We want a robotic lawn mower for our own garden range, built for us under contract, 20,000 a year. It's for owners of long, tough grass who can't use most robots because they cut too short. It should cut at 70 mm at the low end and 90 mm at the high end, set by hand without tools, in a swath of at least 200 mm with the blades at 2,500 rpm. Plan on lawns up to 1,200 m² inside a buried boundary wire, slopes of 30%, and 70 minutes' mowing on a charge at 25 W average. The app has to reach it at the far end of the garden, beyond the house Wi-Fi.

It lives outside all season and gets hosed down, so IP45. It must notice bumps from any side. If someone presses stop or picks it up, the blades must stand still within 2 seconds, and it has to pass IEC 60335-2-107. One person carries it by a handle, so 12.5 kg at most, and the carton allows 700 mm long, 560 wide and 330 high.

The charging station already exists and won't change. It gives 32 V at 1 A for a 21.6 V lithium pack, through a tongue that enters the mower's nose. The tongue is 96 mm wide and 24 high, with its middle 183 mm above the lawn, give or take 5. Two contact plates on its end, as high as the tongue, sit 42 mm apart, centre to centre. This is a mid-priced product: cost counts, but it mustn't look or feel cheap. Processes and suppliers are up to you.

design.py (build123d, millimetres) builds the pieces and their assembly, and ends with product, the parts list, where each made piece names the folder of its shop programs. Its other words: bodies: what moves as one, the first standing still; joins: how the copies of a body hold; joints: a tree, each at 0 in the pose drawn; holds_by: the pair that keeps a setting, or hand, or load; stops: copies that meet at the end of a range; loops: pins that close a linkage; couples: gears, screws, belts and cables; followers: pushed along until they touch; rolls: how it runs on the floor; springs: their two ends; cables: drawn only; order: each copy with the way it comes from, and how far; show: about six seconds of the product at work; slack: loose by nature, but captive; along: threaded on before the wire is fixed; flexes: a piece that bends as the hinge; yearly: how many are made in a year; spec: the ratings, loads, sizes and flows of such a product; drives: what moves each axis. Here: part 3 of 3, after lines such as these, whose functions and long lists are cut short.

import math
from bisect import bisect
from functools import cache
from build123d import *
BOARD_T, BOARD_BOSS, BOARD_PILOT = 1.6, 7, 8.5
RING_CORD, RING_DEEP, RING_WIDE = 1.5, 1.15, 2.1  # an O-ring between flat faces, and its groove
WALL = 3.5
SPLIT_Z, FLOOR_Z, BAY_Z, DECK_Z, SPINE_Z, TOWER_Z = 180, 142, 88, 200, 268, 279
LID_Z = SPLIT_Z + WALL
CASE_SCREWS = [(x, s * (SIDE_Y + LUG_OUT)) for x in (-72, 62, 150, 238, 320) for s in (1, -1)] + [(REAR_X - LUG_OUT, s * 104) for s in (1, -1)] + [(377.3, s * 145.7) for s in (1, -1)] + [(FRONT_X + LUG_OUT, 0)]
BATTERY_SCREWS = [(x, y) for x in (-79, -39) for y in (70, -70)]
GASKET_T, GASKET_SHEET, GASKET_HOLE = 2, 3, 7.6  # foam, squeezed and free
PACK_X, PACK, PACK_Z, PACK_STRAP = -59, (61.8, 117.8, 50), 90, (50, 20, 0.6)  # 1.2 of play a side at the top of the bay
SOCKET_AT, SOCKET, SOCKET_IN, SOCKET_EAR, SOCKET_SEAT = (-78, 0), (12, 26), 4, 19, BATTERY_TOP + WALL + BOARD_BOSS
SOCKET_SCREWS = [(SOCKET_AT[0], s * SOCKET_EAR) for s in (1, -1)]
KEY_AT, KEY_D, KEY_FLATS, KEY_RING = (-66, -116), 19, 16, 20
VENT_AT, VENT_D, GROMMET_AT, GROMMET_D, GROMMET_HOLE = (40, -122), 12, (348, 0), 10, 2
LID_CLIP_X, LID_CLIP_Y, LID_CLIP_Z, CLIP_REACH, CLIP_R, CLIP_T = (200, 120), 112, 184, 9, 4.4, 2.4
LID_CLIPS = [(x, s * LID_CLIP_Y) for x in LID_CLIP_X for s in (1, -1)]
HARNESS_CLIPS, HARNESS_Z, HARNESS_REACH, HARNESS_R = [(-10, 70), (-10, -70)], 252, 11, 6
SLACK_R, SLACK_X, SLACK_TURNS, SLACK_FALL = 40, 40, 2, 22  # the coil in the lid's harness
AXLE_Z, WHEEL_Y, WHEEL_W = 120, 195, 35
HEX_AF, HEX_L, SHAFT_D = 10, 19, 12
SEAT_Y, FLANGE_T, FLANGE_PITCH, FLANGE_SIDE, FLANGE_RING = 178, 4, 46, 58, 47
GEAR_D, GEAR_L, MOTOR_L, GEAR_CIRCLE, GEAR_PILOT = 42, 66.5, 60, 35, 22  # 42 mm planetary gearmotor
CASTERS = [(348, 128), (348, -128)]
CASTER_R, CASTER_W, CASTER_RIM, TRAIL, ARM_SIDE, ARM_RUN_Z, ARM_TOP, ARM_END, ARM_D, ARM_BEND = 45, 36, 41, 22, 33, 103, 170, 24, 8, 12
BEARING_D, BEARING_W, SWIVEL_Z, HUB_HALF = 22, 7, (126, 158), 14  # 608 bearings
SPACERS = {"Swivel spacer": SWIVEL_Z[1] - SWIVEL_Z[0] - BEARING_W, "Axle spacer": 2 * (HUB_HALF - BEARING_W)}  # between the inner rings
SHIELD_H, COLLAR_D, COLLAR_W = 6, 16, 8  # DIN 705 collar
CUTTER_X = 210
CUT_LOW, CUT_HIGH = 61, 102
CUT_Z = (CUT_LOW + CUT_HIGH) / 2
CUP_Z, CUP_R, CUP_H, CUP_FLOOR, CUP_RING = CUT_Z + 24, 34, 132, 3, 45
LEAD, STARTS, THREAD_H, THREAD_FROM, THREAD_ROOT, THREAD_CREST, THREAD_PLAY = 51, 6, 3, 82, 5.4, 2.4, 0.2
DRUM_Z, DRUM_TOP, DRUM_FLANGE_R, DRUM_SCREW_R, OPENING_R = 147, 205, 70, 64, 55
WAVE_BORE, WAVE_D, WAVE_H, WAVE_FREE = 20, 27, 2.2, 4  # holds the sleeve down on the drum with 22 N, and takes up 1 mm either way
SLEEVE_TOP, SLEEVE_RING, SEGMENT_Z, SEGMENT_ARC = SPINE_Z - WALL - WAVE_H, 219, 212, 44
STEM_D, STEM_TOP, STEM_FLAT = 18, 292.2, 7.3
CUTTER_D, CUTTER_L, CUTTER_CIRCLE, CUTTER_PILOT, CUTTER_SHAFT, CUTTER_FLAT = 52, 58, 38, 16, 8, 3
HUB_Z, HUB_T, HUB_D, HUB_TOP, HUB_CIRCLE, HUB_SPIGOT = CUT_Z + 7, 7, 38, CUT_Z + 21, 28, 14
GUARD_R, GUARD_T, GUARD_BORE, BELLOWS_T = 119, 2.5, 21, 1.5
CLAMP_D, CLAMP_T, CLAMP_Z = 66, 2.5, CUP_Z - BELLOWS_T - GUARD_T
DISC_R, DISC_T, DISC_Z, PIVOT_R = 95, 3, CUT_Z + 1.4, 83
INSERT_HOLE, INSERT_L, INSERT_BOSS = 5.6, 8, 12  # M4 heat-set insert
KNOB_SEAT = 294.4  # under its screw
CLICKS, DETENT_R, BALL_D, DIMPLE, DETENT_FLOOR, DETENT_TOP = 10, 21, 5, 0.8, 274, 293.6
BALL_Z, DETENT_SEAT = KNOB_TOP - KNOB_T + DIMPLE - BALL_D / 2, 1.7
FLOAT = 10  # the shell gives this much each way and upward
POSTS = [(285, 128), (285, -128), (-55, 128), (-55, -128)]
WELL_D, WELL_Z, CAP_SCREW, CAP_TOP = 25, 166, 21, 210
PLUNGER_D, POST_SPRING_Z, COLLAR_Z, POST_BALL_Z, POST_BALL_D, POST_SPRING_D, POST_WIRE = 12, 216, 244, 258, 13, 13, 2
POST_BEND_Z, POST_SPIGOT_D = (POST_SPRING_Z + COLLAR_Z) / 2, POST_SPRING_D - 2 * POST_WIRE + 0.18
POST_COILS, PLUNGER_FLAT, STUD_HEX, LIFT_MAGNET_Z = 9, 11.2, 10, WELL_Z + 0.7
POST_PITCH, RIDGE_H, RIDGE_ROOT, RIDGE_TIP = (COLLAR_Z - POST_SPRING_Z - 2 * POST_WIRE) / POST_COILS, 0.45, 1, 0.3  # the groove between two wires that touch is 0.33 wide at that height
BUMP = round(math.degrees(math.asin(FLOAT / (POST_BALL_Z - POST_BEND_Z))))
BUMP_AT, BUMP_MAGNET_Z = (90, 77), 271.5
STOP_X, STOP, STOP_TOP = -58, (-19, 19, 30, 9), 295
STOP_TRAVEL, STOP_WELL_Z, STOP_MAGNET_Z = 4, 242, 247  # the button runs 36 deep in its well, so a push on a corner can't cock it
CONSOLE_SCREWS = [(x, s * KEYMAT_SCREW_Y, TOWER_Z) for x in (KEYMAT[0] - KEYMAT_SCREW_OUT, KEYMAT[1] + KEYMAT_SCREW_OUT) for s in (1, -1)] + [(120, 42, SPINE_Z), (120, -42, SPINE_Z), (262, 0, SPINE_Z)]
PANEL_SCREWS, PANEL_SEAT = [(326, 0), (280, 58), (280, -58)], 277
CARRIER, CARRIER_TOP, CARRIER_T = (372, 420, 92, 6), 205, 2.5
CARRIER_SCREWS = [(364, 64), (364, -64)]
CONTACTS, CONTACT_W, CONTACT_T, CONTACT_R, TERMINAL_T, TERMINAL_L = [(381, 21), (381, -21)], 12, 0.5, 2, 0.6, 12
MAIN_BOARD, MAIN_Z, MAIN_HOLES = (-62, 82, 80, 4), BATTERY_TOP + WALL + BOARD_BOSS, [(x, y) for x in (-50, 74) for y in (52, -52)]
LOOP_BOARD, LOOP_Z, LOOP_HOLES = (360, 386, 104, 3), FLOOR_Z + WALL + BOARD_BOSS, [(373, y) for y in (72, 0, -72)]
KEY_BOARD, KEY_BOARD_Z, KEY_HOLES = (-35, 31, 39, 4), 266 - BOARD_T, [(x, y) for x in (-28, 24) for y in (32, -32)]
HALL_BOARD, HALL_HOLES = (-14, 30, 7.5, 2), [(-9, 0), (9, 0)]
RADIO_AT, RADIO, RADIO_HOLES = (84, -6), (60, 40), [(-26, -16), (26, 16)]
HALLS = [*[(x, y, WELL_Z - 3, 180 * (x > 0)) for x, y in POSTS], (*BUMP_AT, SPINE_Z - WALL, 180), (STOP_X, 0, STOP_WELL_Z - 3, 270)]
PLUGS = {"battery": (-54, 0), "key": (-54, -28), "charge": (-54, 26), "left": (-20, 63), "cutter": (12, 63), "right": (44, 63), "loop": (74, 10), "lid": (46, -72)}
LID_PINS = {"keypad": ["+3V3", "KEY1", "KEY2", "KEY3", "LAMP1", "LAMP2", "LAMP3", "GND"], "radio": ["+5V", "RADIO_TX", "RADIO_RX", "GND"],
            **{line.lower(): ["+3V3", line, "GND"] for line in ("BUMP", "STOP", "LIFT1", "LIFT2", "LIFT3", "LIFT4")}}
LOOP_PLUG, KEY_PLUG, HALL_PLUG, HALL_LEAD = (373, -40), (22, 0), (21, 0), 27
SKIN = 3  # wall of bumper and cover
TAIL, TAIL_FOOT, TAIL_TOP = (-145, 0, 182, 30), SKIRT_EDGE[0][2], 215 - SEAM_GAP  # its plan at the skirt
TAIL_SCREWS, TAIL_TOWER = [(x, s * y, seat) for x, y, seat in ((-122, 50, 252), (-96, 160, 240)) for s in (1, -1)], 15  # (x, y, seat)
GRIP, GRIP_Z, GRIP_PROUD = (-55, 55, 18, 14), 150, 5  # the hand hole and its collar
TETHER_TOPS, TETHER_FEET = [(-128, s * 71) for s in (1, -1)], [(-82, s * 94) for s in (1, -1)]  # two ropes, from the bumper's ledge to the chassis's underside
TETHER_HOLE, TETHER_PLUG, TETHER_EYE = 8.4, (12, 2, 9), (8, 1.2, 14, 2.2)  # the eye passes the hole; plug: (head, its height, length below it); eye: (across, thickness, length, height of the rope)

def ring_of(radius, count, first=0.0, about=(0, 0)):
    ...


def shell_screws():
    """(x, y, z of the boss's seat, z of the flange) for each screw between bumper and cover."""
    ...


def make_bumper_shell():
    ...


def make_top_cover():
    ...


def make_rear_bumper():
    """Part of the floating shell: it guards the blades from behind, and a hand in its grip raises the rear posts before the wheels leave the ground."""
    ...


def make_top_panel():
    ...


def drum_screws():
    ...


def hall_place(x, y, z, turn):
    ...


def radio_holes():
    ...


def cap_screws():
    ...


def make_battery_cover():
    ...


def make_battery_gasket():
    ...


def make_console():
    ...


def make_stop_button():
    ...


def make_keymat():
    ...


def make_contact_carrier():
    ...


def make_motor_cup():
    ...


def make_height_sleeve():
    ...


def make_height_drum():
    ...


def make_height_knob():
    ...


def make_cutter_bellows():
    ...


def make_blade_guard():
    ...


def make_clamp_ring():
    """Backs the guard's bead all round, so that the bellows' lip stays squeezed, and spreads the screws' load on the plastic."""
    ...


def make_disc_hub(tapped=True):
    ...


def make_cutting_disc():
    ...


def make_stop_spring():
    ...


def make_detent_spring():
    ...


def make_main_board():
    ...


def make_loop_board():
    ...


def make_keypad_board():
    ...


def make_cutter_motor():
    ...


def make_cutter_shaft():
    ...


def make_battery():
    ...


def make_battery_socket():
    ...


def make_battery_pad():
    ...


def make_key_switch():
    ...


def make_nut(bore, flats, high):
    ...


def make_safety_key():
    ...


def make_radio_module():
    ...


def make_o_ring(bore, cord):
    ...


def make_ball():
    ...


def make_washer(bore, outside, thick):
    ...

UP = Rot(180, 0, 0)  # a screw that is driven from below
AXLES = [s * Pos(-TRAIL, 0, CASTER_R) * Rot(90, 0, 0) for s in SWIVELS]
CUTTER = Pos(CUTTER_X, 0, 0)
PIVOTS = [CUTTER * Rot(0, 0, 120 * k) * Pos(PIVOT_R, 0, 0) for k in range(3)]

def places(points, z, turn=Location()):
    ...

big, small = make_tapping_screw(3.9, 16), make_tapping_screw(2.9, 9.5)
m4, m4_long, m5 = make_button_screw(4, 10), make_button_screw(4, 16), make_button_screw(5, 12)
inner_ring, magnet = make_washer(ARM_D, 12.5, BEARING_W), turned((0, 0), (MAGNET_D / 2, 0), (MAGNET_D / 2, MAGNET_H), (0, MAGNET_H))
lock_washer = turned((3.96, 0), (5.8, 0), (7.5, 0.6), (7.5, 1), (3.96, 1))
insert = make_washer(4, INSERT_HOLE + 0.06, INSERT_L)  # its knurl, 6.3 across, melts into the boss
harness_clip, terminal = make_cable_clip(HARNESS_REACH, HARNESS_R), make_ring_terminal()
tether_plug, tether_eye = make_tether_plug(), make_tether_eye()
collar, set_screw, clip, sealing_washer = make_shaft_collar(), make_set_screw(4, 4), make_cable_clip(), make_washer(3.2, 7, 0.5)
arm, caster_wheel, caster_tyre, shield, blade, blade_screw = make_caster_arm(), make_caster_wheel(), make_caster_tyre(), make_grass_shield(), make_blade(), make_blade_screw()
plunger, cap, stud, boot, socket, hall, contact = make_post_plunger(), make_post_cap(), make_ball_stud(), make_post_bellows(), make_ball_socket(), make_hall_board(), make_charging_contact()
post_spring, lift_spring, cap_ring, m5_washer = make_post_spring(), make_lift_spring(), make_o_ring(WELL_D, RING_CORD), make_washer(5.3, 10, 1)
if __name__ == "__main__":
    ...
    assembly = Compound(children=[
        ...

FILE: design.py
        *[a * side * Pos(0, 0, HUB_HALF + SHIELD_H) * lock_washer for a in AXLES for side in (UP, Location())],  # Axle lock washer
        *[a * caster_wheel for a in AXLES],  # Caster wheel
        *[a * caster_tyre for a in AXLES],  # Caster tyre
        CUTTER * make_cutter_bellows(),  # Cutter bellows-1
        CUTTER * make_height_drum(),  # Height drum-1
        *[p * big for p in places(drum_screws(), DRUM_Z + 3)],  # Drum screw
        CUTTER * Pos(0, 0, CUP_Z) * make_motor_cup(),  # Motor cup-1
        CUTTER * make_height_sleeve(),  # Height sleeve-1
        CUTTER * Pos(0, 0, SLEEVE_TOP) * make_washer(WAVE_BORE, WAVE_D, WAVE_H),  # Wave washer-1
        CUTTER * Pos(0, 0, SPINE_Z + 3.6) * make_o_ring(STEM_D, 2),  # Stem seal-1
        CUTTER * make_height_knob(),  # Height knob-1
        CUTTER * Pos(0, 0, KNOB_SEAT) * small,  # Knob screw-1
        Pos(CUTTER_X - DETENT_R, 0, BALL_Z) * make_ball(),  # Detent ball-1
        Pos(CUTTER_X - DETENT_R, 0, DETENT_FLOOR) * make_detent_spring(),  # Detent spring-1
        CUTTER * Pos(0, 0, CUP_Z + CUP_FLOOR - RING_DEEP / 2) * make_o_ring(CUP_RING, RING_CORD),  # Cutter motor seal-1
        CUTTER * Pos(0, 0, CUP_Z + CUP_FLOOR) * make_cutter_motor(),  # Cutter motor-1
        CUTTER * make_cutter_shaft(),  # Cutter motor shaft-1
        *[CUTTER * p * m4 for p in places(ring_of(CUTTER_CIRCLE / 2, 3), CUP_Z, UP)],  # Cutter motor screw
        CUTTER * make_blade_guard(),  # Blade guard-1
        CUTTER * Pos(0, 0, CLAMP_Z - CLAMP_T) * make_clamp_ring(),  # Clamp ring-1
        *[CUTTER * p * m4_long for p in places(ring_of(CUTTER_CIRCLE / 2, 3, 60), CLAMP_Z - CLAMP_T, UP)],  # Guard screw
        CUTTER * make_disc_hub(),  # Disc hub-1
        CUTTER * Pos(0, 0, HUB_Z - DISC_T - 1.6) * make_washer(4.3, 12, 1.6),  # Hub washer-1
        CUTTER * Pos(0, 0, HUB_Z - DISC_T - 1.6) * UP * m4,  # Hub screw-1
        CUTTER * make_cutting_disc(),  # Cutting disc-1
        *[CUTTER * p * m4 for p in places(ring_of(HUB_CIRCLE / 2, 3, 60), HUB_Z - DISC_T, UP)],  # Disc screw
        *[p * Pos(0, 0, DISC_Z) * insert for p in PIVOTS],  # Blade insert
        *[p * Pos(0, 0, CUT_Z) * blade_screw for p in PIVOTS],  # Blade screw
        *[p * Pos(0, 0, CUT_Z) * blade for p in PIVOTS],  # Blade
        Pos(PACK_X, 0, PACK_Z) * make_battery(),  # Battery-1
        Pos(PACK_X + 10, 0, PACK_Z + PACK[2]) * make_battery_pad(),  # Battery pad-1
        Pos(*SOCKET_AT, 0) * make_battery_socket(),  # Battery socket-1
        *[p * small for p in places(SOCKET_SCREWS, SOCKET_SEAT + 2)],  # Socket screw
        Location() * make_battery_cover(),  # Battery cover-1
        Pos(0, 0, BAY_Z - GASKET_T) * make_battery_gasket(),  # Battery gasket-1
        *[p * big for p in places(BATTERY_SCREWS, BAY_Z - GASKET_T - 3, UP)],  # Battery cover screw
        Pos(*KEY_AT, BAY_Z) * make_key_switch(),  # Key switch-1
        Pos(*KEY_AT, BAY_Z - RING_DEEP / 2) * make_o_ring(KEY_RING, RING_CORD),  # Key switch seal-1
        Pos(*KEY_AT, BAY_Z + WALL) * make_nut(KEY_D, 22, 3),  # Key switch nut-1
        Pos(*KEY_AT, BAY_Z) * make_safety_key(),  # Safety key-1
        Pos(0, 0, MAIN_Z) * make_main_board(),  # Main board-1
        *[p * small for p in places(MAIN_HOLES, MAIN_Z + BOARD_T)],  # Main board screw
        Pos(0, 0, LOOP_Z) * make_loop_board(),  # Loop board-1
        *[p * small for p in places(LOOP_HOLES, LOOP_Z + BOARD_T)],  # Loop board screw
        Pos(0, 0, KEY_BOARD_Z) * make_keypad_board(),  # Keypad board-1
        *[p * small for p in places(KEY_HOLES, KEY_BOARD_Z, UP)],  # Keypad board screw
        *[hall_place(*h) * hall for h in HALLS],  # Hall board
        *[hall_place(*h) * p * small for h in HALLS for p in places(HALL_HOLES, BOARD_T)],  # Hall board screw
        Pos(*RADIO_AT, SPINE_Z - WALL - BOARD_BOSS) * make_radio_module(),  # Radio module-1
        *[p * small for p in places(radio_holes(), SPINE_Z - WALL - BOARD_BOSS - BOARD_T, UP)],  # Radio screw
        *[Pos(x, y, LID_CLIP_Z) * Rot(0, 0, 180 * (y < 0)) * clip for x, y in LID_CLIPS],  # Cable clip
        *[Pos(x, y, HARNESS_Z) * Rot(0, 0, 180 * (y > 0)) * harness_clip for x, y in HARNESS_CLIPS],  # Harness clip
        *[p * small for p in places(LID_CLIPS, LID_CLIP_Z - CLIP_T, UP) + places(HARNESS_CLIPS, HARNESS_Z - CLIP_T, UP)],  # Clip screw
        Location() * make_console(),  # Console-1
        *[Pos(x, y, z - WALL) * sealing_washer for x, y, z in CONSOLE_SCREWS],  # Sealing washer
        *[Pos(x, y, z - WALL) * UP * small for x, y, z in CONSOLE_SCREWS],  # Console screw
        Location() * make_keymat(),  # Keymat-1
        Pos(STOP_X, 0, 0) * make_stop_button(),  # Stop button-1
        Pos(STOP_X, 0, STOP_WELL_Z) * make_stop_spring(),  # Stop spring-1
        Pos(STOP_X, 0, STOP_MAGNET_Z) * magnet,  # Stop magnet-1
        Location() * make_contact_carrier(),  # Contact carrier-1
        *[p * big for p in places(CARRIER_SCREWS, LID_Z + 3)],  # Carrier screw
        *[p * contact for p in places(CONTACTS, CARRIER_TOP)],  # Charging contact
        *[p * terminal for p in places(CONTACTS, CARRIER_TOP + CONTACT_T)],  # Ring terminal
        *[p * small for p in places(CONTACTS, CARRIER_TOP + CONTACT_T + TERMINAL_T)],  # Contact screw
        *[p * plunger for p in places(POSTS, 0)],  # Post plunger
        *[p * magnet for p in places(POSTS, LIFT_MAGNET_Z)],  # Lift magnet
        *[p * lift_spring for p in places(POSTS, WELL_Z + 3)],  # Lift spring
        *[p * cap_ring for p in places(POSTS, DECK_Z - RING_DEEP / 2)],  # Cap seal
        *[p * cap for p in places(POSTS, 0)],  # Post cap
        *[p * small for p in places(cap_screws(), DECK_Z + 3)],  # Cap screw
        *[p * post_spring for p in places(POSTS, POST_SPRING_Z)],  # Post spring
        *[p * stud for p in places(POSTS, 0)],  # Ball stud
        *[p * boot for p in places(POSTS, 0)],  # Post bellows
        *[p * socket for p in places(POSTS, 0)],  # Ball socket
        Location() * make_top_cover(),  # Top cover-1
        Location() * make_bumper_shell(),  # Bumper shell-1
        Location() * make_rear_bumper(),  # Rear bumper-1
        *[Pos(x, y, seat - SKIN) * UP * big for x, y, seat, *_ in shell_screws() + TAIL_SCREWS],  # Shell screw
        *[p * tether_plug for p in places(TETHER_TOPS, TAIL_TOP)],  # Tether plug
        *[p * tether_eye for p in places(TETHER_FEET, BAY_Z, UP)],  # Tether eye
        *[p * big for p in places(TETHER_FEET, BAY_Z - TETHER_EYE[1], UP)],  # Tether screw
        Location() * make_top_panel(),  # Top panel-1
        *[p * small for p in places(PANEL_SCREWS, PANEL_SEAT - 2.5, UP)],  # Panel screw
        Pos(*BUMP_AT, BUMP_MAGNET_Z) * magnet,  # Bump magnet-1
    ])


# ---------------------------------------------------------------- product
def copies(name, count, first=1):
    return [f"{name}-{k}" for k in range(first, first + count)]


def made(material, finish, **more):
    return {"material": material, "finish": finish, **more}


def tapped(points, d, pitch, start, end):
    return [{"male": False, "d": d, "pitch": pitch, "from": [x, y, start], "to": [x, y, end]} for x, y in points]


def put(names, way=None, travel=40, **more):
    return {"put": [names] if isinstance(names, str) else names, **({"from": way, "travel": travel} if way else {}), **more}


def ways_along(spots):
    return [(((spots[k] - spots[k - 1]).normalized() if k else Vector()) + ((spots[k + 1] - spots[k]).normalized() if k < len(spots) - 1 else Vector())).normalized() for k in range(len(spots))]


def side_by_side(spots, seats, side):
    """A line of points for each seat (u, v) of a bundle that runs through spots; at the last of them u lies along side."""
    ways, sides = ways_along(spots), []
    for w in ways[::-1]:
        side = (side - w * side.dot(w)).normalized()
        sides.insert(0, side)
    return [[p + s * u + w.cross(s) * v for p, w, s in zip(spots, ways, sides)] for u, v in seats]


def twisted(d, count):
    return ring_of(d / 2 / math.sin(math.pi / count) if count > 1 else 0, count, 180)


def into_pin(socket, along_row=0.0, across_row=0.0):
    x, y = PLUGS[socket]
    u, v = (along_row, across_row) if abs(y) > 50 else (across_row, along_row)
    return [Vector(x + u, y + v, z) for z in (MAIN_Z + 13, MAIN_Z + BOARD_T + 1)]


def wire(d, colour, spots, bodies=()):
    bodies = [*bodies, *["chassis"] * len(spots)]
    return {"d": d, "finish": f"{colour} rubber", "through": [[b, [round(c, 2) for c in p], [round(c, 3) for c in w]] for b, p, w in zip(bodies, spots, ways_along(spots))]}


def loom(socket, d, colours, *points, pins=None):
    """Wires side by side through points on the chassis, or (body, x, y, z) on what moves, and down into the pins of a socket on the main board."""
    row, pitch, count = Vector(1, 0, 0) if abs(PLUGS[socket][1]) > 50 else Vector(0, 1, 0), PIN_PITCH.get(socket, 2), len(colours)
    lines = side_by_side([Vector(*p[-3:]) for p in points] + into_pin(socket), twisted(d, count), row)
    return [wire(d, colour, line[:-2] + into_pin(socket, pitch * (pins[k] if pins else k - (count - 1) / 2)), [p[0] if len(p) == 4 else "chassis" for p in points])
            for k, (colour, line) in enumerate(zip(colours, lines))]


@cache
def trunk():
    """The cores of the lid's harness, from its last clip round a coil of slack, long enough to lay the lid down beside the tub; the two charging wires come last."""
    x, y, z = HARNESS_CLIPS[1][0], HARNESS_CLIPS[1][1] + HARNESS_REACH, HARNESS_Z - HARNESS_R
    turns = ring_of(SLACK_R, 8, 270, (SLACK_X, y + SLACK_R)) * SLACK_TURNS
    spots = [Vector(x - 8, y, z), Vector(x + 8, y, z), *[Vector(*p, z - 3 - SLACK_FALL * k / 8) for k, p in enumerate(turns)], Vector(PLUGS["lid"][0] - 8, PLUGS["lid"][1] + 4, 190)]
    return side_by_side(spots, ring_of(3.8, 16) + ring_of(2.65, 14) + [(1, 0), (-1, 0)], Vector(0, 1, 0))


def branch(name, colours, *points):
    """The cores from one part in the lid, through the harness, to their pins in its plug."""
    first = sum(len(LID_PINS[other]) for other in list(LID_PINS)[:list(LID_PINS).index(name)])
    lines = side_by_side([Vector(*p) for p in points], twisted(1.1, len(colours)), Vector(0, 0.1, 1))
    return [wire(1.1, colour, line + trunk()[n] + into_pin("lid", 2 * (n // 2 - 7), 1 - 2 * (n % 2))) for n, (colour, line) in enumerate(zip(colours, lines), first)]


def cross_run(across=0.0, up=0.0):
    """Points through the harness's left clip, and over to its right one."""
    x, y, z = HARNESS_CLIPS[0][0], HARNESS_CLIPS[0][1] - HARNESS_REACH, HARNESS_Z - HARNESS_R + up
    return [(x + 8, y + across, z), (x - 8, y + across, z), *[(x - 22 - across, (y - 16) * k, z) for k in (1, 0.5, -0.5, -1)]]


def lid_run(side, across=0.0, up=0.0):
    """Points through the lid's two clips on one side."""
    return [(x + e, side * (LID_CLIP_Y + CLIP_REACH) + across, LID_CLIP_Z - CLIP_R + up) for x in LID_CLIP_X for e in (8, -8)]


ABOVE, BELOW, SIDES = [0, 0, 1], [0, 0, -1], (("left", 1, 1), ("right", -1, 2))
PIN_PITCH = {"battery": 3.96, "key": 3.96, "charge": 2.5, "left": 2.5, "cutter": 2.5, "right": 2.5}  # JST VH and XH; the others are PH and PUD
MOTOR_WIRES, MOTOR_PINS, SENSOR_WIRES = ("blue", "green", "yellow", "grey"), (-3.5, -2.5, -1.5, 1.5), ("red", "white", "black")  # three phases and the Hall lead
BLACK, STEEL, LIME = "#1c1d1f plastic", "stainless steel", "#8fd435 plastic"
MADE = {
    "Bumper shell": made("ASA", "#33373d plastic"), "Top cover": made("ASA", "#6f7784 plastic"), "Top panel": made("ASA", "#121214 plastic"), "Rear bumper": made("ASA", "#33373d plastic"),
    "Ball socket": made("rubber EPDM", "black rubber"),
    "Lower chassis": made("PP-GF30", BLACK), "Upper chassis": made("PP-GF30", BLACK), "Battery cover": made("PP-GF30", BLACK), "Battery gasket": made("foam", "black foam"),
    "Console": made("ASA", LIME), "Stop button": made("ASA", "#d3283a plastic"), "Keymat": made("silicone", "#55595e plastic"), "Contact carrier": made("PC-ABS V0", "#5fae22 plastic"),
    "Charging contact": made("phosphor bronze", "gold", flexible=True), "Motor flange": made("aluminium A380", "aluminium"),
    "Drive wheel": made("PP-GF30", "#c4c8cc plastic"), "Drive tyre": made("TPE", "black rubber"), "Caster arm": made("stainless steel 304", STEEL), "Caster wheel": made("PP-GF30", BLACK),
    "Caster tyre": made("TPE", "black rubber"), "Grass shield": made("PP", BLACK), "Cutter bellows": made("rubber EPDM", "black rubber"), "Height drum": made("PA6-GF30", BLACK),
    "Motor cup": made("acetal (POM)", BLACK), "Height sleeve": made("PA6-GF30", "#3a3d42 plastic"), "Height knob": made("ASA", "#3c424b plastic"), "Blade guard": made("PP", BLACK),
    "Disc hub": made("sintered stainless steel", STEEL, threads=tapped(ring_of(HUB_CIRCLE / 2, 3, 60), 4, 0.7, HUB_Z, HUB_Z + HUB_T)), "Cutting disc": made("PA6-GF30", BLACK),
    "Clamp ring": made("stainless steel 304", STEEL), "Blade": made("stainless steel 420", STEEL), "Blade screw": made("stainless steel 304", STEEL), "Post plunger": made("acetal (POM)", BLACK), "Post cap": made("PA6-GF30", BLACK),
    "Ball stud": made("acetal (POM)", BLACK), "Post bellows": made("rubber EPDM", "black rubber"), "Post spring": made("stainless steel 304", STEEL), "Lift spring": made("stainless steel 304", STEEL),
    "Stop spring": made("stainless steel 304", STEEL), "Detent spring": made("stainless steel 304", STEEL),
    "Main board": made("FR4", "green"), "Loop board": made("FR4", "green"), "Keypad board": made("FR4", "green"), "Hall board": made("FR4", "green"),
}
STANDARD = {
    "TAPPING 3.9x16": ["Chassis screw", "Flange screw", "Drum screw", "Battery cover screw", "Carrier screw", "Shell screw", "Tether screw"],
    "TAPPING 2.9x9.5": ["Main board screw", "Loop board screw", "Keypad board screw", "Hall board screw", "Radio screw", "Console screw", "Cap screw", "Panel screw", "Knob screw", "Socket screw", "Clip screw", "Contact screw"],
    "ISO7380 M4x10 with thread lock": ["Gearbox screw", "Cutter motor screw", "Hub screw", "Disc screw"], "ISO7380 M4x16 with thread lock": ["Guard screw"],
    "ISO7380 M5x12 with thread lock": ["Wheel screw"], "ISO4026 M4x4 with thread lock": ["Collar screw"], "ISO4035 M12x1.5": ["Vent nut"],
    "ISO7089 M5": ["Wheel washer"], "BEARING 608-2RS": ["Bearing outer ring", "Bearing inner ring"], "BALL 5": ["Detent ball"], "MAGNET 10x4": ["Stop magnet", "Lift magnet", "Bump magnet"],
}

GEARMOTOR = "brushless planetary gear motor 42 mm, 24 V 16 W, 4250 rpm, 139:1, with Hall encoder"
CUTTER_MOTOR = "brushless motor 52 mm, 24 V 45 W, 3000 rpm, with Hall encoder and sealed bearings"
KEY_SWITCH = "key switch M19 IP67, 30 V 5 A, with removable key"
BOUGHT = {
    "Gearmotor": {"bought": GEARMOTOR, "finish": "zinc steel", "material": "steel", "grams": 610, "threads": tapped(ring_of(GEAR_CIRCLE / 2, 4), 4, 0.7, 0, -9)},
    "Gearmotor shaft": {"bought": GEARMOTOR, "finish": STEEL, "material": "stainless steel", "grams": 40, "threads": tapped([(0, 0)], 5, 0.8, WHEEL_Y - SEAT_Y + HEX_L, WHEEL_Y - SEAT_Y + HEX_L - 13)},
    "Cutter motor": {"bought": CUTTER_MOTOR, "finish": "aluminium", "material": "steel", "grams": 490, "threads": tapped(ring_of(CUTTER_CIRCLE / 2, 6), 4, 0.7, 0, 9)},
    "Cutter motor shaft": {"bought": CUTTER_MOTOR, "finish": STEEL, "material": "stainless steel", "grams": 25, "threads": tapped([(0, 0)], 4, 0.7, HUB_Z - DISC_T + 1, HUB_Z - DISC_T + 12)},
    "Battery": {"bought": "lithium-ion battery pack 6S1P, 21.6 V 2.0 Ah, with protection board, thermistor and pull strap", "finish": "#26292c plastic", "material": "ABS", "grams": 480},
    "Battery socket": {"bought": "battery blade connector, 3 poles, 15 A", "finish": BLACK, "material": "PA6", "grams": 6},
    "Battery pad": {"bought": "self-adhesive foam pad 30 x 40 x 4.5", "finish": "black foam", "material": "foam", "grams": 1},
    "Key switch": {"bought": KEY_SWITCH, "finish": BLACK, "material": "PA6", "grams": 16, "threads": [{"male": True, "d": KEY_D, "pitch": 1, "from": [0, 0, 0], "to": [0, 0, 14]}]},
    "Safety key": {"bought": KEY_SWITCH, "finish": "#d3283a plastic", "material": "PA6", "grams": 5},
    "Key switch nut": {"bought": "panel nut M19 x 1", "finish": BLACK, "material": "PA6", "grams": 1, "threads": tapped([(0, 0)], KEY_D, 1, 0, 3)},
    "Radio module": {"bought": "4G and GPS module with antennas, 5 V 2 W", "finish": "green", "material": "FR4", "grams": 22},
    "Sealing cord": {"bought": "silicone foam sealing cord 4 mm", "finish": "#d8dde2 plastic", "material": "silicone", "grams": 12},
    "Shaft seal": {"bought": "lip seal 12 x 22 x 5", "finish": "black rubber", "material": "rubber NBR", "grams": 2},
    "Vent": {"bought": "screw-in membrane vent M12 x 1.5, IP67", "finish": BLACK, "material": "PA6", "grams": 2, "threads": [{"male": True, "d": VENT_D, "pitch": 1.5, "from": [0, 0, 0], "to": [0, 0, -10]}]},
    "Swivel collar": {"bought": "shaft collar DIN 705 A 8", "finish": STEEL, "material": "stainless steel", "grams": 9,
                      "threads": [{"male": False, "d": 4, "pitch": 0.7, "from": [COLLAR_D / 2, 0, COLLAR_W / 2], "to": [ARM_D / 2, 0, COLLAR_W / 2]}]},
    **{name: {"bought": f"spacer sleeve 8.2 x 12 x {length}", "finish": BLACK, "material": "acetal (POM)", "grams": round(0.085 * length, 1)} for name, length in SPACERS.items()},
    "Tower cap": {"bought": "rubber end cap, bore 27 x 16", "finish": "black rubber", "material": "rubber EPDM", "grams": 4},
    "Cable clip": {"bought": "nylon P-clip 6.4 mm", "finish": BLACK, "material": "PA6", "grams": 0.6},
    "Harness clip": {"bought": "nylon P-clip 9.5 mm", "finish": BLACK, "material": "PA6", "grams": 0.9},
    "Ring terminal": {"bought": "tinned crimp ring terminal M3, 0.5 to 1 mm2", "finish": STEEL, "material": "copper", "grams": 0.4},
    **{name: {"bought": "stainless steel rope 1.5 mm, coated to 2 mm, 155 mm free length, 1 kN, with moulded nylon plug and pressed eye", "finish": finish, "material": material, "grams": 1}
       for name, finish, material in (("Tether plug", BLACK, "PA6"), ("Tether eye", STEEL, "stainless steel"))},
    "Wave washer": {"bought": f"wave spring washer {WAVE_BORE} x {WAVE_D}, free height {WAVE_FREE}, 12 N/mm", "finish": STEEL, "material": "stainless steel", "grams": 1},
    "Grommet": {"bought": "two-wire sealing grommet for a 10 mm hole, moulded on the charging lead", "finish": "black rubber", "material": "rubber EPDM", "grams": 1},
    "Hub washer": {"bought": "thick washer DIN 7349 for M4", "finish": STEEL, "material": "stainless steel", "grams": 1.2},
    **{name: {"bought": "push-on lock washer for an 8 mm shaft", "finish": STEEL, "material": "stainless steel", "grams": 0.5} for name in ("Swivel lock washer", "Axle lock washer")},
    "Blade insert": {"bought": f"brass heat-set insert M4 x {INSERT_L} for a {INSERT_HOLE} hole", "finish": "brass", "material": "brass", "grams": 1, "threads": tapped([(0, 0)], 4, 0.7, 0, INSERT_L)},
    "Sealing washer": {"bought": "NYLON M3"}, "Stem seal": {"bought": f"ORING {STEM_D}x2"},
    **{name: {"bought": f"ORING {bore}x{RING_CORD}"} for name, bore in (("Cap seal", WELL_D), ("Flange seal", FLANGE_RING), ("Cutter motor seal", CUP_RING), ("Key switch seal", KEY_RING), ("Vent seal", VENT_D))},
}


def caster_steps(n):
    low, inner = 2 * n - 1, 2 * n + 3
    bearing = lambda k: [f"Bearing outer ring-{k}", f"Bearing inner ring-{k}"]
    left, right = [0, 1, 0], [0, -1, 0]
    return [put(bearing(low), BELOW), put(f"Swivel spacer-{n}", ABOVE), put(bearing(low + 1), ABOVE),
            {"group": f"caster wheel {n}", "steps": [put(f"Caster wheel-{n}"), put(f"Caster tyre-{n}", left), put(bearing(inner), left), put(f"Axle spacer-{n}", right), put(bearing(inner + 1), right)]},
            {"group": f"caster {n}", "steps": [put(f"Caster arm-{n}"), put(f"Swivel collar-{n}", ABOVE, 55), put(f"Collar screw-{n}", [1, 0, 0]), put(f"Axle lock washer-{low}", right, 50), put(f"Grass shield-{low}", right, 50),
                                               put(f"@caster wheel {n}", right, 50), put(f"Grass shield-{low + 1}", right), put(f"Axle lock washer-{low + 1}", right)]},
            put(f"@caster {n}", BELOW, 60), put(f"Swivel lock washer-{n}", ABOVE), put(f"Tower cap-{n}", ABOVE)]


def drive_steps(side, n):
    out = [0, side, 0]
    return [{"group": f"drive {n}", "steps": [put([f"Gearmotor-{n}", f"Gearmotor shaft-{n}"]), put(f"Motor flange-{n}", out), put(copies("Gearbox screw", 4, 4 * n - 3), out), put(f"Shaft seal-{n}", out),
                                              put(f"Flange seal-{n}", [0, -side, 0], 135)]},
            put(f"@drive {n}", out, 140), put(copies("Flange screw", 4, 4 * n - 3), out)]


def post_steps(n):
    """A post is built on the bench, held by its plunger's flat; the bellows goes on last, over the ball."""
    wound = {"lead": POST_PITCH, "at": [*POSTS[n - 1], 0]}
    return {"group": f"spring post {n}", "steps": [put(f"Post plunger-{n}"), put(f"Lift magnet-{n}", BELOW), put(f"Lift spring-{n}", ABOVE, 60), put(f"Post cap-{n}", ABOVE, 50),
                                                   put(f"Post spring-{n}", ABOVE, 9, **wound), put(f"Ball stud-{n}", ABOVE, 9, **wound), put(f"Post bellows-{n}", ABOVE, 70)]}


def wheel_steps(side, n):
    out = [0, side, 0]
    return [{"group": f"wheel {n}", "steps": [put(f"Drive wheel-{n}"), put(f"Drive tyre-{n}", out)]}, put(f"@wheel {n}", out), put(f"Wheel washer-{n}", out), put(f"Wheel screw-{n}", out)]


product = {
    "name": "Robotic lawn mower",
    "yearly": 20000,
    "pieces": {**{name: {"folder": name.lower().replace(" ", "_"), **words} for name, words in MADE.items()},
               **{name: {"bought": size, "finish": STEEL} for size, names in STANDARD.items() for name in names}, **BOUGHT},
    "bodies": {
        "chassis": ["Lower chassis-1", "Upper chassis-1"],
        **{f"{side} wheel": [f"{p}-{n}" for p in ("Gearmotor shaft", "Drive wheel", "Drive tyre", "Wheel washer", "Wheel screw")] for side, _, n in SIDES},
        **{f"{side} caster": [*[f"{p}-{n}" for p in ("Caster arm", "Swivel collar", "Collar screw", "Swivel lock washer", *SPACERS)], *copies("Bearing inner ring", 2, 2 * n + 3),
                              *[c for p in ("Bearing inner ring", "Axle lock washer", "Grass shield") for c in copies(p, 2, 2 * n - 1)]] for side, _, n in SIDES},
        **{f"{side} caster wheel": [f"Caster wheel-{n}", f"Caster tyre-{n}", *copies("Bearing outer ring", 2, 2 * n + 3)] for side, _, n in SIDES},
        "knob": ["Height sleeve-1", "Height knob-1", "Knob screw-1"],
        "detent": ["Detent ball-1"],
        "cutter head": ["Motor cup-1", "Cutter motor seal-1", "Cutter motor-1", "Blade guard-1", "Clamp ring-1", *copies("Cutter motor screw", 3), *copies("Guard screw", 3)],
        "disc": ["Cutter motor shaft-1", "Disc hub-1", "Hub washer-1", "Hub screw-1", "Cutting disc-1", *copies("Disc screw", 3), *copies("Blade insert", 3), *copies("Blade screw", 3)],
        **{f"blade {n}": [f"Blade-{n}"] for n in (1, 2, 3)},
        "stop button": ["Stop button-1", "Stop magnet-1"],
        "key": ["Safety key-1"],
        "plungers": [*copies("Post plunger", 4), *copies("Post spring", 4), *copies("Lift magnet", 4)],  # each plunger rises by itself, and the shell tilts when one end is lifted
        **{f"post {n}": [f"Ball stud-{n}"] for n in (1, 2, 3, 4)},
        "shell": ["Top cover-1", "Bumper shell-1", "Rear bumper-1", "Top panel-1", "Bump magnet-1", *copies("Ball socket", 4), *copies("Shell screw", 14), *copies("Panel screw", 3), *copies("Tether plug", 2)],
    },
    "joins": [
        *[j for n in (1, 2) for j in ([f"Drive tyre-{n}", f"Drive wheel-{n}", "overmould"], [f"Caster tyre-{n}", f"Caster wheel-{n}", "overmould"], [f"Shaft seal-{n}", f"Motor flange-{n}", "press"],
                                      [f"Tower cap-{n}", "Lower chassis-1", "press"])],
        *[j for k in (1, 2, 3, 4) for j in ([f"Bearing outer ring-{k}", "Lower chassis-1", "press"], [f"Bearing outer ring-{k + 4}", f"Caster wheel-{(k + 1) // 2}", "press"], [f"Ball socket-{k}", "Top cover-1", "glue"],
                                            [f"Lift magnet-{k}", f"Post plunger-{k}", "snap"])],
        ["Stop magnet-1", "Stop button-1", "glue"], ["Bump magnet-1", "Top cover-1", "glue"], ["Battery pad-1", "Battery-1", "glue"],
        *[[f"Gearmotor-{n}", f"Motor flange-{n}", "glue"] for n in (1, 2)],  # flange sealant round the screw holes, which carries no load
        *[[f"{name} lock washer-{k}", f"Caster arm-{n}", "press"] for n in (1, 2) for name, k in (("Swivel", n), ("Axle", 2 * n - 1), ("Axle", 2 * n))],  # their teeth bite into the rod
        *[[f"Post spring-{k}", f"{end}-{k}", "press"] for k in (1, 2, 3, 4) for end in ("Post plunger", "Ball stud")],  # wound tight onto the moulded threads
        *[[insert, "Cutting disc-1", "press"] for insert in copies("Blade insert", 3)],  # set in hot
        *[[plug, "Rear bumper-1", "press"] for plug in copies("Tether plug", 2)],
    ],
    "joints": [
        *[{"name": f"{side} wheel", "type": "hinge", "on": "chassis", "moves": f"{side} wheel", "at": [0, s * WHEEL_Y, AXLE_Z], "axis": [0, 1, 0]} for side, s, _ in SIDES],
        *[{"name": f"{side} swivel", "type": "hinge", "on": "chassis", "moves": f"{side} caster", "at": [*CASTERS[n - 1], FLOOR_Z], "axis": ABOVE} for side, _, n in SIDES],
        *[{"name": f"{side} caster wheel", "type": "hinge", "on": f"{side} caster", "moves": f"{side} caster wheel", "at": list(AXLES[n - 1].position), "axis": [0, 1, 0]} for side, _, n in SIDES],
        {"name": "height knob", "type": "hinge", "on": "chassis", "moves": "knob", "at": [CUTTER_X, 0, SPINE_Z], "axis": ABOVE, "range": [(CUT_Z - CUT_HIGH) * 360 / LEAD, (CUT_Z - CUT_LOW) * 360 / LEAD], "holds_by": ["Detent ball-1", "Height knob-1"]},
        {"name": "detent", "type": "slide", "on": "chassis", "moves": "detent", "at": [CUTTER_X - DETENT_R, 0, BALL_Z], "axis": ABOVE, "range": [-1, 0]},
        {"name": "cut height", "type": "slide", "on": "chassis", "moves": "cutter head", "at": [CUTTER_X, 0, DRUM_Z], "axis": ABOVE, "range": [CUT_LOW - CUT_Z, CUT_HIGH - CUT_Z]},
        {"name": "cutter", "type": "hinge", "on": "cutter head", "moves": "disc", "at": [CUTTER_X, 0, CUP_Z], "axis": ABOVE},
        *[{"name": f"blade {n}", "type": "hinge", "on": "disc", "moves": f"blade {n}", "at": [p.position.X, p.position.Y, CUT_Z], "axis": ABOVE, "slack": True} for n, p in enumerate(PIVOTS, 1)],
        {"name": "stop", "type": "slide", "on": "chassis", "moves": "stop button", "at": [STOP_X, 0, TOWER_Z], "axis": BELOW, "range": [0, STOP_TRAVEL]},
        {"name": "key", "type": "hinge", "on": "chassis", "moves": "key", "at": [*KEY_AT, BAY_Z], "axis": ABOVE, "range": [0, 90], "holds_by": ["Key switch-1", "Safety key-1"]},  # turned off, the key also pulls out
        {"name": "shell lift", "type": "slide", "on": "chassis", "moves": "plungers", "at": [*POSTS[0], DECK_Z], "axis": ABOVE, "range": [0, FLOAT]},
        # The post springs bend any way and all four sockets are ball joints: the shell floats as far sideways as fore and aft, until its window meets the console
        *[{"name": "shell bump" if n == 1 else f"post {n}", "type": "hinge", "on": "plungers", "moves": f"post {n}", "at": [x, y, POST_BEND_Z], "axis": [0, 1, 0], "range": [-BUMP, BUMP], "flexes": f"Post spring-{n}"}
          for n, (x, y) in enumerate(POSTS, 1)],
        {"name": "shell on its post", "type": "hinge", "on": "post 1", "moves": "shell", "at": [*POSTS[0], POST_BALL_Z], "axis": [0, 1, 0], "range": [-BUMP, BUMP]},
    ],
    "loops": [{"type": "ball", "between": ["shell", f"post {n}"], "at": [x, y, POST_BALL_Z], "axis": [0, 1, 0]} for n, (x, y) in enumerate(POSTS[1:], 2)],
    "stops": [
        {"joint": "cut height", "at": CUT_LOW - CUT_Z, "between": ["Motor cup-1", "Height drum-1"]}, {"joint": "cut height", "at": CUT_HIGH - CUT_Z, "between": ["Motor cup-1", "Height sleeve-1"]},
        {"joint": "stop", "at": 0, "between": ["Stop button-1", "Console-1"]}, {"joint": "stop", "at": STOP_TRAVEL, "between": ["Stop button-1", "Upper chassis-1"]},
        {"joint": "shell lift", "at": 0, "between": ["Post plunger-1", "Upper chassis-1"]}, {"joint": "shell lift", "at": FLOAT, "between": ["Post plunger-1", "Post cap-1"]},
    ],
    "couples": [{"follows": "cut height", "drive": "height knob", "ratio": -LEAD / 360, "between": ["Motor cup-1", "Height sleeve-1"], "starts": STARTS}],
    "followers": [{"joint": "detent", "between": ["Detent ball-1", "Height knob-1"], "toward": 1}],
    "drives": [
        *[{"joint": f"{side} wheel", "by": [f"Gearmotor-{n}", f"Gearmotor shaft-{n}"], "rated": 3.4, "peak": 7, "speed": 180} for side, _, n in SIDES],
        {"joint": "cutter", "by": ["Cutter motor-1", "Cutter motor shaft-1"], "rated": 0.12, "peak": 0.17, "speed": 15000},  # 0.07 N m an ampere, at what its bridge bears
    ],
    "rolls": {"along": [1, 0, 0], "wheels": [w for side, _, n in SIDES for w in ([f"{side} wheel", f"Drive tyre-{n}"], [f"{side} caster wheel", f"Caster tyre-{n}"])]},
    "springs": [
        *[{"copy": f"Lift spring-{n}", "from": ["plungers", [x, y, WELL_Z + 3]], "to": ["chassis", [x, y, DECK_Z]]} for n, (x, y) in enumerate(POSTS, 1)],
        *[{"copy": f"Post spring-{n}", "from": ["plungers", [x, y, POST_SPRING_Z]], "to": [f"post {n}", [x, y, COLLAR_Z]]} for n, (x, y) in enumerate(POSTS, 1)],
        # The bellows only seal, but stretch and bend between their ends as springs do
        {"copy": "Cutter bellows-1", "from": ["cutter head", [CUTTER_X, 0, CUP_Z - BELLOWS_T]], "to": ["chassis", [CUTTER_X, 0, DRUM_Z]]},
        *[{"copy": f"Post bellows-{n}", "from": ["chassis", [x, y, DECK_Z + 3]], "to": [f"post {n}", [x, y, COLLAR_Z + 3]]} for n, (x, y) in enumerate(POSTS, 1)],
        {"copy": "Stop spring-1", "from": ["chassis", [STOP_X, 0, STOP_WELL_Z]], "to": ["stop button", [STOP_X, 0, STOP_TOP - 2.5]]},
        {"copy": "Detent spring-1", "from": ["chassis", [CUTTER_X - DETENT_R, 0, DETENT_FLOOR]], "to": ["detent", [CUTTER_X - DETENT_R, 0, BALL_Z - DETENT_SEAT]]},
    ],
    # Rails: VBAT 21.6 V (25.2 full), 5 A fuse, from the pack through the key switch. +5V 1 A from a step-down converter, fed through a diode each from VBAT and from the station, so that
    # a flat mower wakes when it is docked; it switches off at about 18 V. +3V3 0.3 A from a regulator.
    # Charging: 32 V 1 A from the station, by two wires with ring terminals, through a 2 A fuse and a pulsed charger to the pack's side of the key switch. Their plug passes the grommet's hole.
    # Left and right gearmotor: one DRV8313 bridge each (0.9 A rated, 1.8 A peak), three phase wires and a five-core Hall lead.
    # Cutter motor: a third DRV8313 (1 A mowing, 1.7 A rated, 2.5 A peak), the same wires through the cup's spout with a loop for the height travel.
    # Brakes: three 17 A MOSFETs short each motor's phases whenever the bridges are off; the cutter gives 9 A at first, and its disc stands in 1.4 s.
    # Stop button and all four lift posts: a Hall board each, three cores. A press, a lift, a broken core or a wrong magnet clears a latch, which turns off all three bridges and
    # puts on the brakes without the controller; only the start key sets it again. The controller reads the same sensors and the tilt, and stops the drives by ceasing its heartbeat.
    # Bump: a Hall board, three cores. Keys and lamps: keypad board, eight cores. 4G and GPS: 5 V and a serial line, four cores. All of the lid's cores form one harness with one plug.
    # Loop coils: loop board, four cores; the mower reverses only along the track that it came by, counted by the wheels' Hall pulses.
    "cables": [
        *loom("battery", 2, ("red", "white", "black"), (*SOCKET_AT, SOCKET_SEAT + 2), (*SOCKET_AT, MAIN_Z + 13), (-66, 0, 178.5)),
        *loom("key", 2, ("red", "red"), (*KEY_AT, BAY_Z + 30), (*KEY_AT, 130), (-70, -92, 158), (-64, -58, 179), (-56, -37, 179)),
        *loom("left", 1.8, MOTOR_WIRES, (0, SEAT_Y - GEAR_L - MOTOR_L, AXLE_Z), (0, 42, AXLE_Z), (17, 26, 122), (34, 44, 126), (34, 82, 137), (16, 102, 160), (-10, 84, 182), pins=MOTOR_PINS),
        *loom("right", 1.8, MOTOR_WIRES, (0, GEAR_L + MOTOR_L - SEAT_Y, AXLE_Z), (0, -42, AXLE_Z), (24, -14, 122), (46, 30, 126), (48, 82, 136), (48, 102, 162), (46, 82, 183), pins=MOTOR_PINS),
        *loom("cutter", 1.8, MOTOR_WIRES, *[("cutter head", CUTTER_X, y, CUP_Z + z) for y, z in ((-18, CUP_FLOOR + CUTTER_L), (-17, 68), (-1, 80), (26, 72), (50, 72))],
              (204, 78, 178), (178, 86, 176), (158, 70, 168), (140, 86, 162), (126, 108, 157), (110, 112, 156), (62, 110, 170), (22, 84, 185), pins=MOTOR_PINS),
        *loom("loop", 1.2, ("red", "white", "yellow", "black"), (*LOOP_PLUG, LOOP_Z + BOARD_T + 1), (*LOOP_PLUG, 164), (358, -50, 174), (320, -84, 170), (250, -108, 161), (200, -112, 154), (110, -112, 158), (94, -78, 170), (90, -24, 176), (78, 4, 180)),
        *branch("lift1", SENSOR_WIRES, (POSTS[0][0] - HALL_LEAD, POSTS[0][1], 153), (246, 127, 155), (226, 123, 175), *lid_run(1, up=-1.4), (96, 108, 176), (90, 80, 184), (66, 68, 218), (26, 61, 240), *cross_run(0, -2.9)),
        *branch("lift2", SENSOR_WIRES, (POSTS[1][0] - HALL_LEAD, POSTS[1][1], 153), (246, -127, 155), (226, -123, 175), *lid_run(-1), (98, -108, 178), (92, -80, 186), (60, -74, 208), (0, -74, 222), (-30, -72, 232), (-32, -61, 243)),
        *branch("lift3", SENSOR_WIRES, (POSTS[2][0] + HALL_LEAD, POSTS[2][1], 153), (-16, 126, 156), (-10, 110, 174), (8, 78, 192), (20, 68, 222), (14, 62, 242), *cross_run(2.9)),
        *branch("lift4", SENSOR_WIRES, (POSTS[3][0] + HALL_LEAD, POSTS[3][1], 153), (-16, -126, 156), (-12, -110, 174), (-22, -78, 190), (-36, -66, 220), (-32, -60, 241)),
        *branch("bump", SENSOR_WIRES, (BUMP_AT[0] - HALL_LEAD, BUMP_AT[1], 254), (52, 75, 253), (24, 62, 250), *cross_run(0, 2.9)),
        *branch("stop", SENSOR_WIRES, (STOP_X, -HALL_LEAD, STOP_WELL_Z - 13.5), (STOP_X, -38, STOP_WELL_Z - 13), (-48, -56, 238), (-34, -59, 245)),
        *branch("keypad", ("red", *["grey"] * 6, "black"), (*KEY_PLUG, KEY_BOARD_Z - 1), (*KEY_PLUG, 252), (6, -10, 246), (-20, -26, 250), (-29, -46, 250)),
        *branch("radio", ("red", "white", "yellow", "black"), (60, 6, 255), (59, 6, 248), (40, 4, 242), (0, -6, 241), (-22, -26, 242), (-28, -46, 243)),
        *[wire(2, colour, [Vector(*p) for p in [(x - TERMINAL_L, y, CARRIER_TOP + 2), (362, y * 0.8, 206), (351, y * 0.25, 198), *[(GROMMET_AT[0], s * GROMMET_HOLE, z) for z in (186, 178)], (336, 12 + s, 169), (280, 76 + s, 167),
                                                (232, 114 + s, 178), *lid_run(1, s, 1.2), (92, 108 + s, 180), (72, 76 + s, 186), (50, 62 + s, 222), (22, 57 + s, 243), *cross_run(s - 1.4)]]
               + core[:-4] + [Vector(-24, 18 + s, 202), Vector(-50, 26 + s, 186), *into_pin("charge", s * PIN_PITCH["charge"] / 2)])
          for (x, y), colour, s, core in zip(CONTACTS, ("black", "red"), (1, -1), trunk()[-2:])],
        # The tethers: steel ropes that hang slack while the shell floats, and hold the chassis if the ball sockets let go
        *[wire(2, "black", [Vector(*top, TAIL_TOP - TETHER_PLUG[2]), Vector(*top, 165), Vector(-122, 73 * s, 141), Vector(-121, 93 * s, 140), Vector(-117, foot[1], 103), Vector(-111, foot[1], 89.5),
                            Vector(-104, foot[1], BAY_Z - TETHER_EYE[3]), Vector(foot[0] - TETHER_EYE[2], foot[1], BAY_Z - TETHER_EYE[3])], ["shell"] * 3)
          for top, foot, s in zip(TETHER_TOPS, TETHER_FEET, (1, -1))],
    ],
    "order": [
        put("Lower chassis-1"), *caster_steps(1), *caster_steps(2), *drive_steps(1, 1), *drive_steps(-1, 2),
        put("Cutter bellows-1", ABOVE, 80), put("Height drum-1", ABOVE, 50), put(copies("Drum screw", 4), ABOVE),
        {"group": "cutter head", "steps": [put("Motor cup-1"), put("Cutter motor seal-1", ABOVE, 140), put(["Cutter motor-1", "Cutter motor shaft-1"], ABOVE, 160), put(copies("Cutter motor screw", 3), BELOW)]},
        put("@cutter head", ABOVE, 125), put("Height sleeve-1", ABOVE, 36, lead=LEAD, at=[CUTTER_X, 0, 0]), put("Wave washer-1", ABOVE),
        put("Battery socket-1", ABOVE), put(copies("Socket screw", 2), ABOVE), put("Key switch seal-1", BELOW), put(["Key switch-1", "Safety key-1"], BELOW), put("Key switch nut-1", ABOVE),
        put(["Main board-1", "Loop board-1"], ABOVE), put(copies("Main board screw", 4) + copies("Loop board screw", 3), ABOVE), put("Sealing cord-1", ABOVE),
        {"group": "stop button", "steps": [put("Stop button-1"), put("Stop magnet-1", BELOW)]},
        *[post_steps(n) for n in (1, 2, 3, 4)],
        {"group": "lid", "steps": [
            put("Upper chassis-1"), put(["Vent seal-1", "Grommet-1", "Stem seal-1", "Keymat-1", "Stop spring-1", "Contact carrier-1"], ABOVE), put("Vent-1", ABOVE), put("Vent nut-1", BELOW),
            put("@stop button", ABOVE), put("Console-1", ABOVE), put(copies("Sealing washer", len(CONSOLE_SCREWS)), BELOW), put(copies("Console screw", len(CONSOLE_SCREWS)), BELOW),
            put(["Keypad board-1", "Radio module-1", *copies("Hall board", 6), *copies("Cable clip", 4), *copies("Harness clip", 2)], BELOW, 110),
            put(copies("Keypad board screw", 4) + copies("Radio screw", 2) + copies("Hall board screw", 12) + copies("Clip screw", 6), BELOW),
            put(copies("Carrier screw", 2) + copies("Charging contact", 2), ABOVE), put(copies("Ring terminal", 2), ABOVE), put(copies("Contact screw", 2), ABOVE),
            put(copies("Cap seal", 4), ABOVE), *[put(f"@spring post {n}", ABOVE) for n in (1, 2, 3, 4)], put(copies("Cap screw", 8), ABOVE)]},
        put("@lid", ABOVE, 150), put(copies("Chassis screw", len(CASE_SCREWS)), ABOVE),
        put("Detent spring-1", ABOVE), put("Detent ball-1", ABOVE), put("Height knob-1", ABOVE), put("Knob screw-1", ABOVE),
        {"group": "battery", "steps": [put("Battery-1"), put("Battery pad-1", ABOVE)]}, put("@battery", BELOW, 60), put("Battery gasket-1", BELOW), put("Battery cover-1", BELOW), put(copies("Battery cover screw", 4), BELOW),
        *wheel_steps(1, 1), *wheel_steps(-1, 2),
        put("Blade guard-1", BELOW), put("Clamp ring-1", BELOW), put(copies("Guard screw", 3), BELOW), put("Disc hub-1", BELOW), put("Hub washer-1", BELOW), put("Hub screw-1", BELOW),
        {"group": "disc", "steps": [put("Cutting disc-1"), put(copies("Blade insert", 3), BELOW), put(copies("Blade", 3), BELOW), put(copies("Blade screw", 3), BELOW)]}, put("@disc", BELOW), put(copies("Disc screw", 3), BELOW),
        {"group": "rear bumper", "steps": [put("Rear bumper-1"), put(copies("Tether plug", 2), ABOVE)]},
        {"group": "shell", "steps": [put("Top cover-1"), put("Top panel-1", ABOVE), put([*copies("Panel screw", 3), *copies("Ball socket", 4), "Bump magnet-1"], BELOW), put("Bumper shell-1", BELOW, 90),
                                     put("@rear bumper", BELOW, 60), put(copies("Shell screw", 14), BELOW)]},
        put("@shell", ABOVE, 260), put(copies("Tether eye", 2), BELOW), put(copies("Tether screw", 2), BELOW),
    ],
    "show": [
        {"move": {"height knob": (CUT_Z - CUT_LOW) * 360 / LEAD}, "seconds": 1},
        {"move": {"roll": 700, "cutter": -2880}, "seconds": 2, "steady": True},
        {"move": {"shell bump": -BUMP, "cutter": -3240}, "seconds": 0.3},
        {"move": {"roll": 450, "shell bump": 0, "left swivel": 180, "right swivel": 180, "cutter": -4680}, "seconds": 1.2},
        {"move": {"roll": 900, "left swivel": 360, "right swivel": 360, "cutter": -6480}, "seconds": 1.4},
        {"move": {"stop": STOP_TRAVEL}, "seconds": 0.3},
        {"move": {"stop": 0, "shell lift": FLOAT, "height knob": (CUT_Z - CUT_HIGH) * 360 / LEAD}, "seconds": 1},
    ],
    "spec": {"size": [620, 500, 299], "grams": 11000, "volts": 21.6, "watts": 25, "ip": 45, "run_hours": 1.17, "use": "outdoor", "rpm": 2500,
             "loads": [{"on": "Rear bumper-1", "newtons": 110, "way": ABOVE, "at": [TAIL[0], 0, GRIP_Z + GRIP[2]]}]},
}
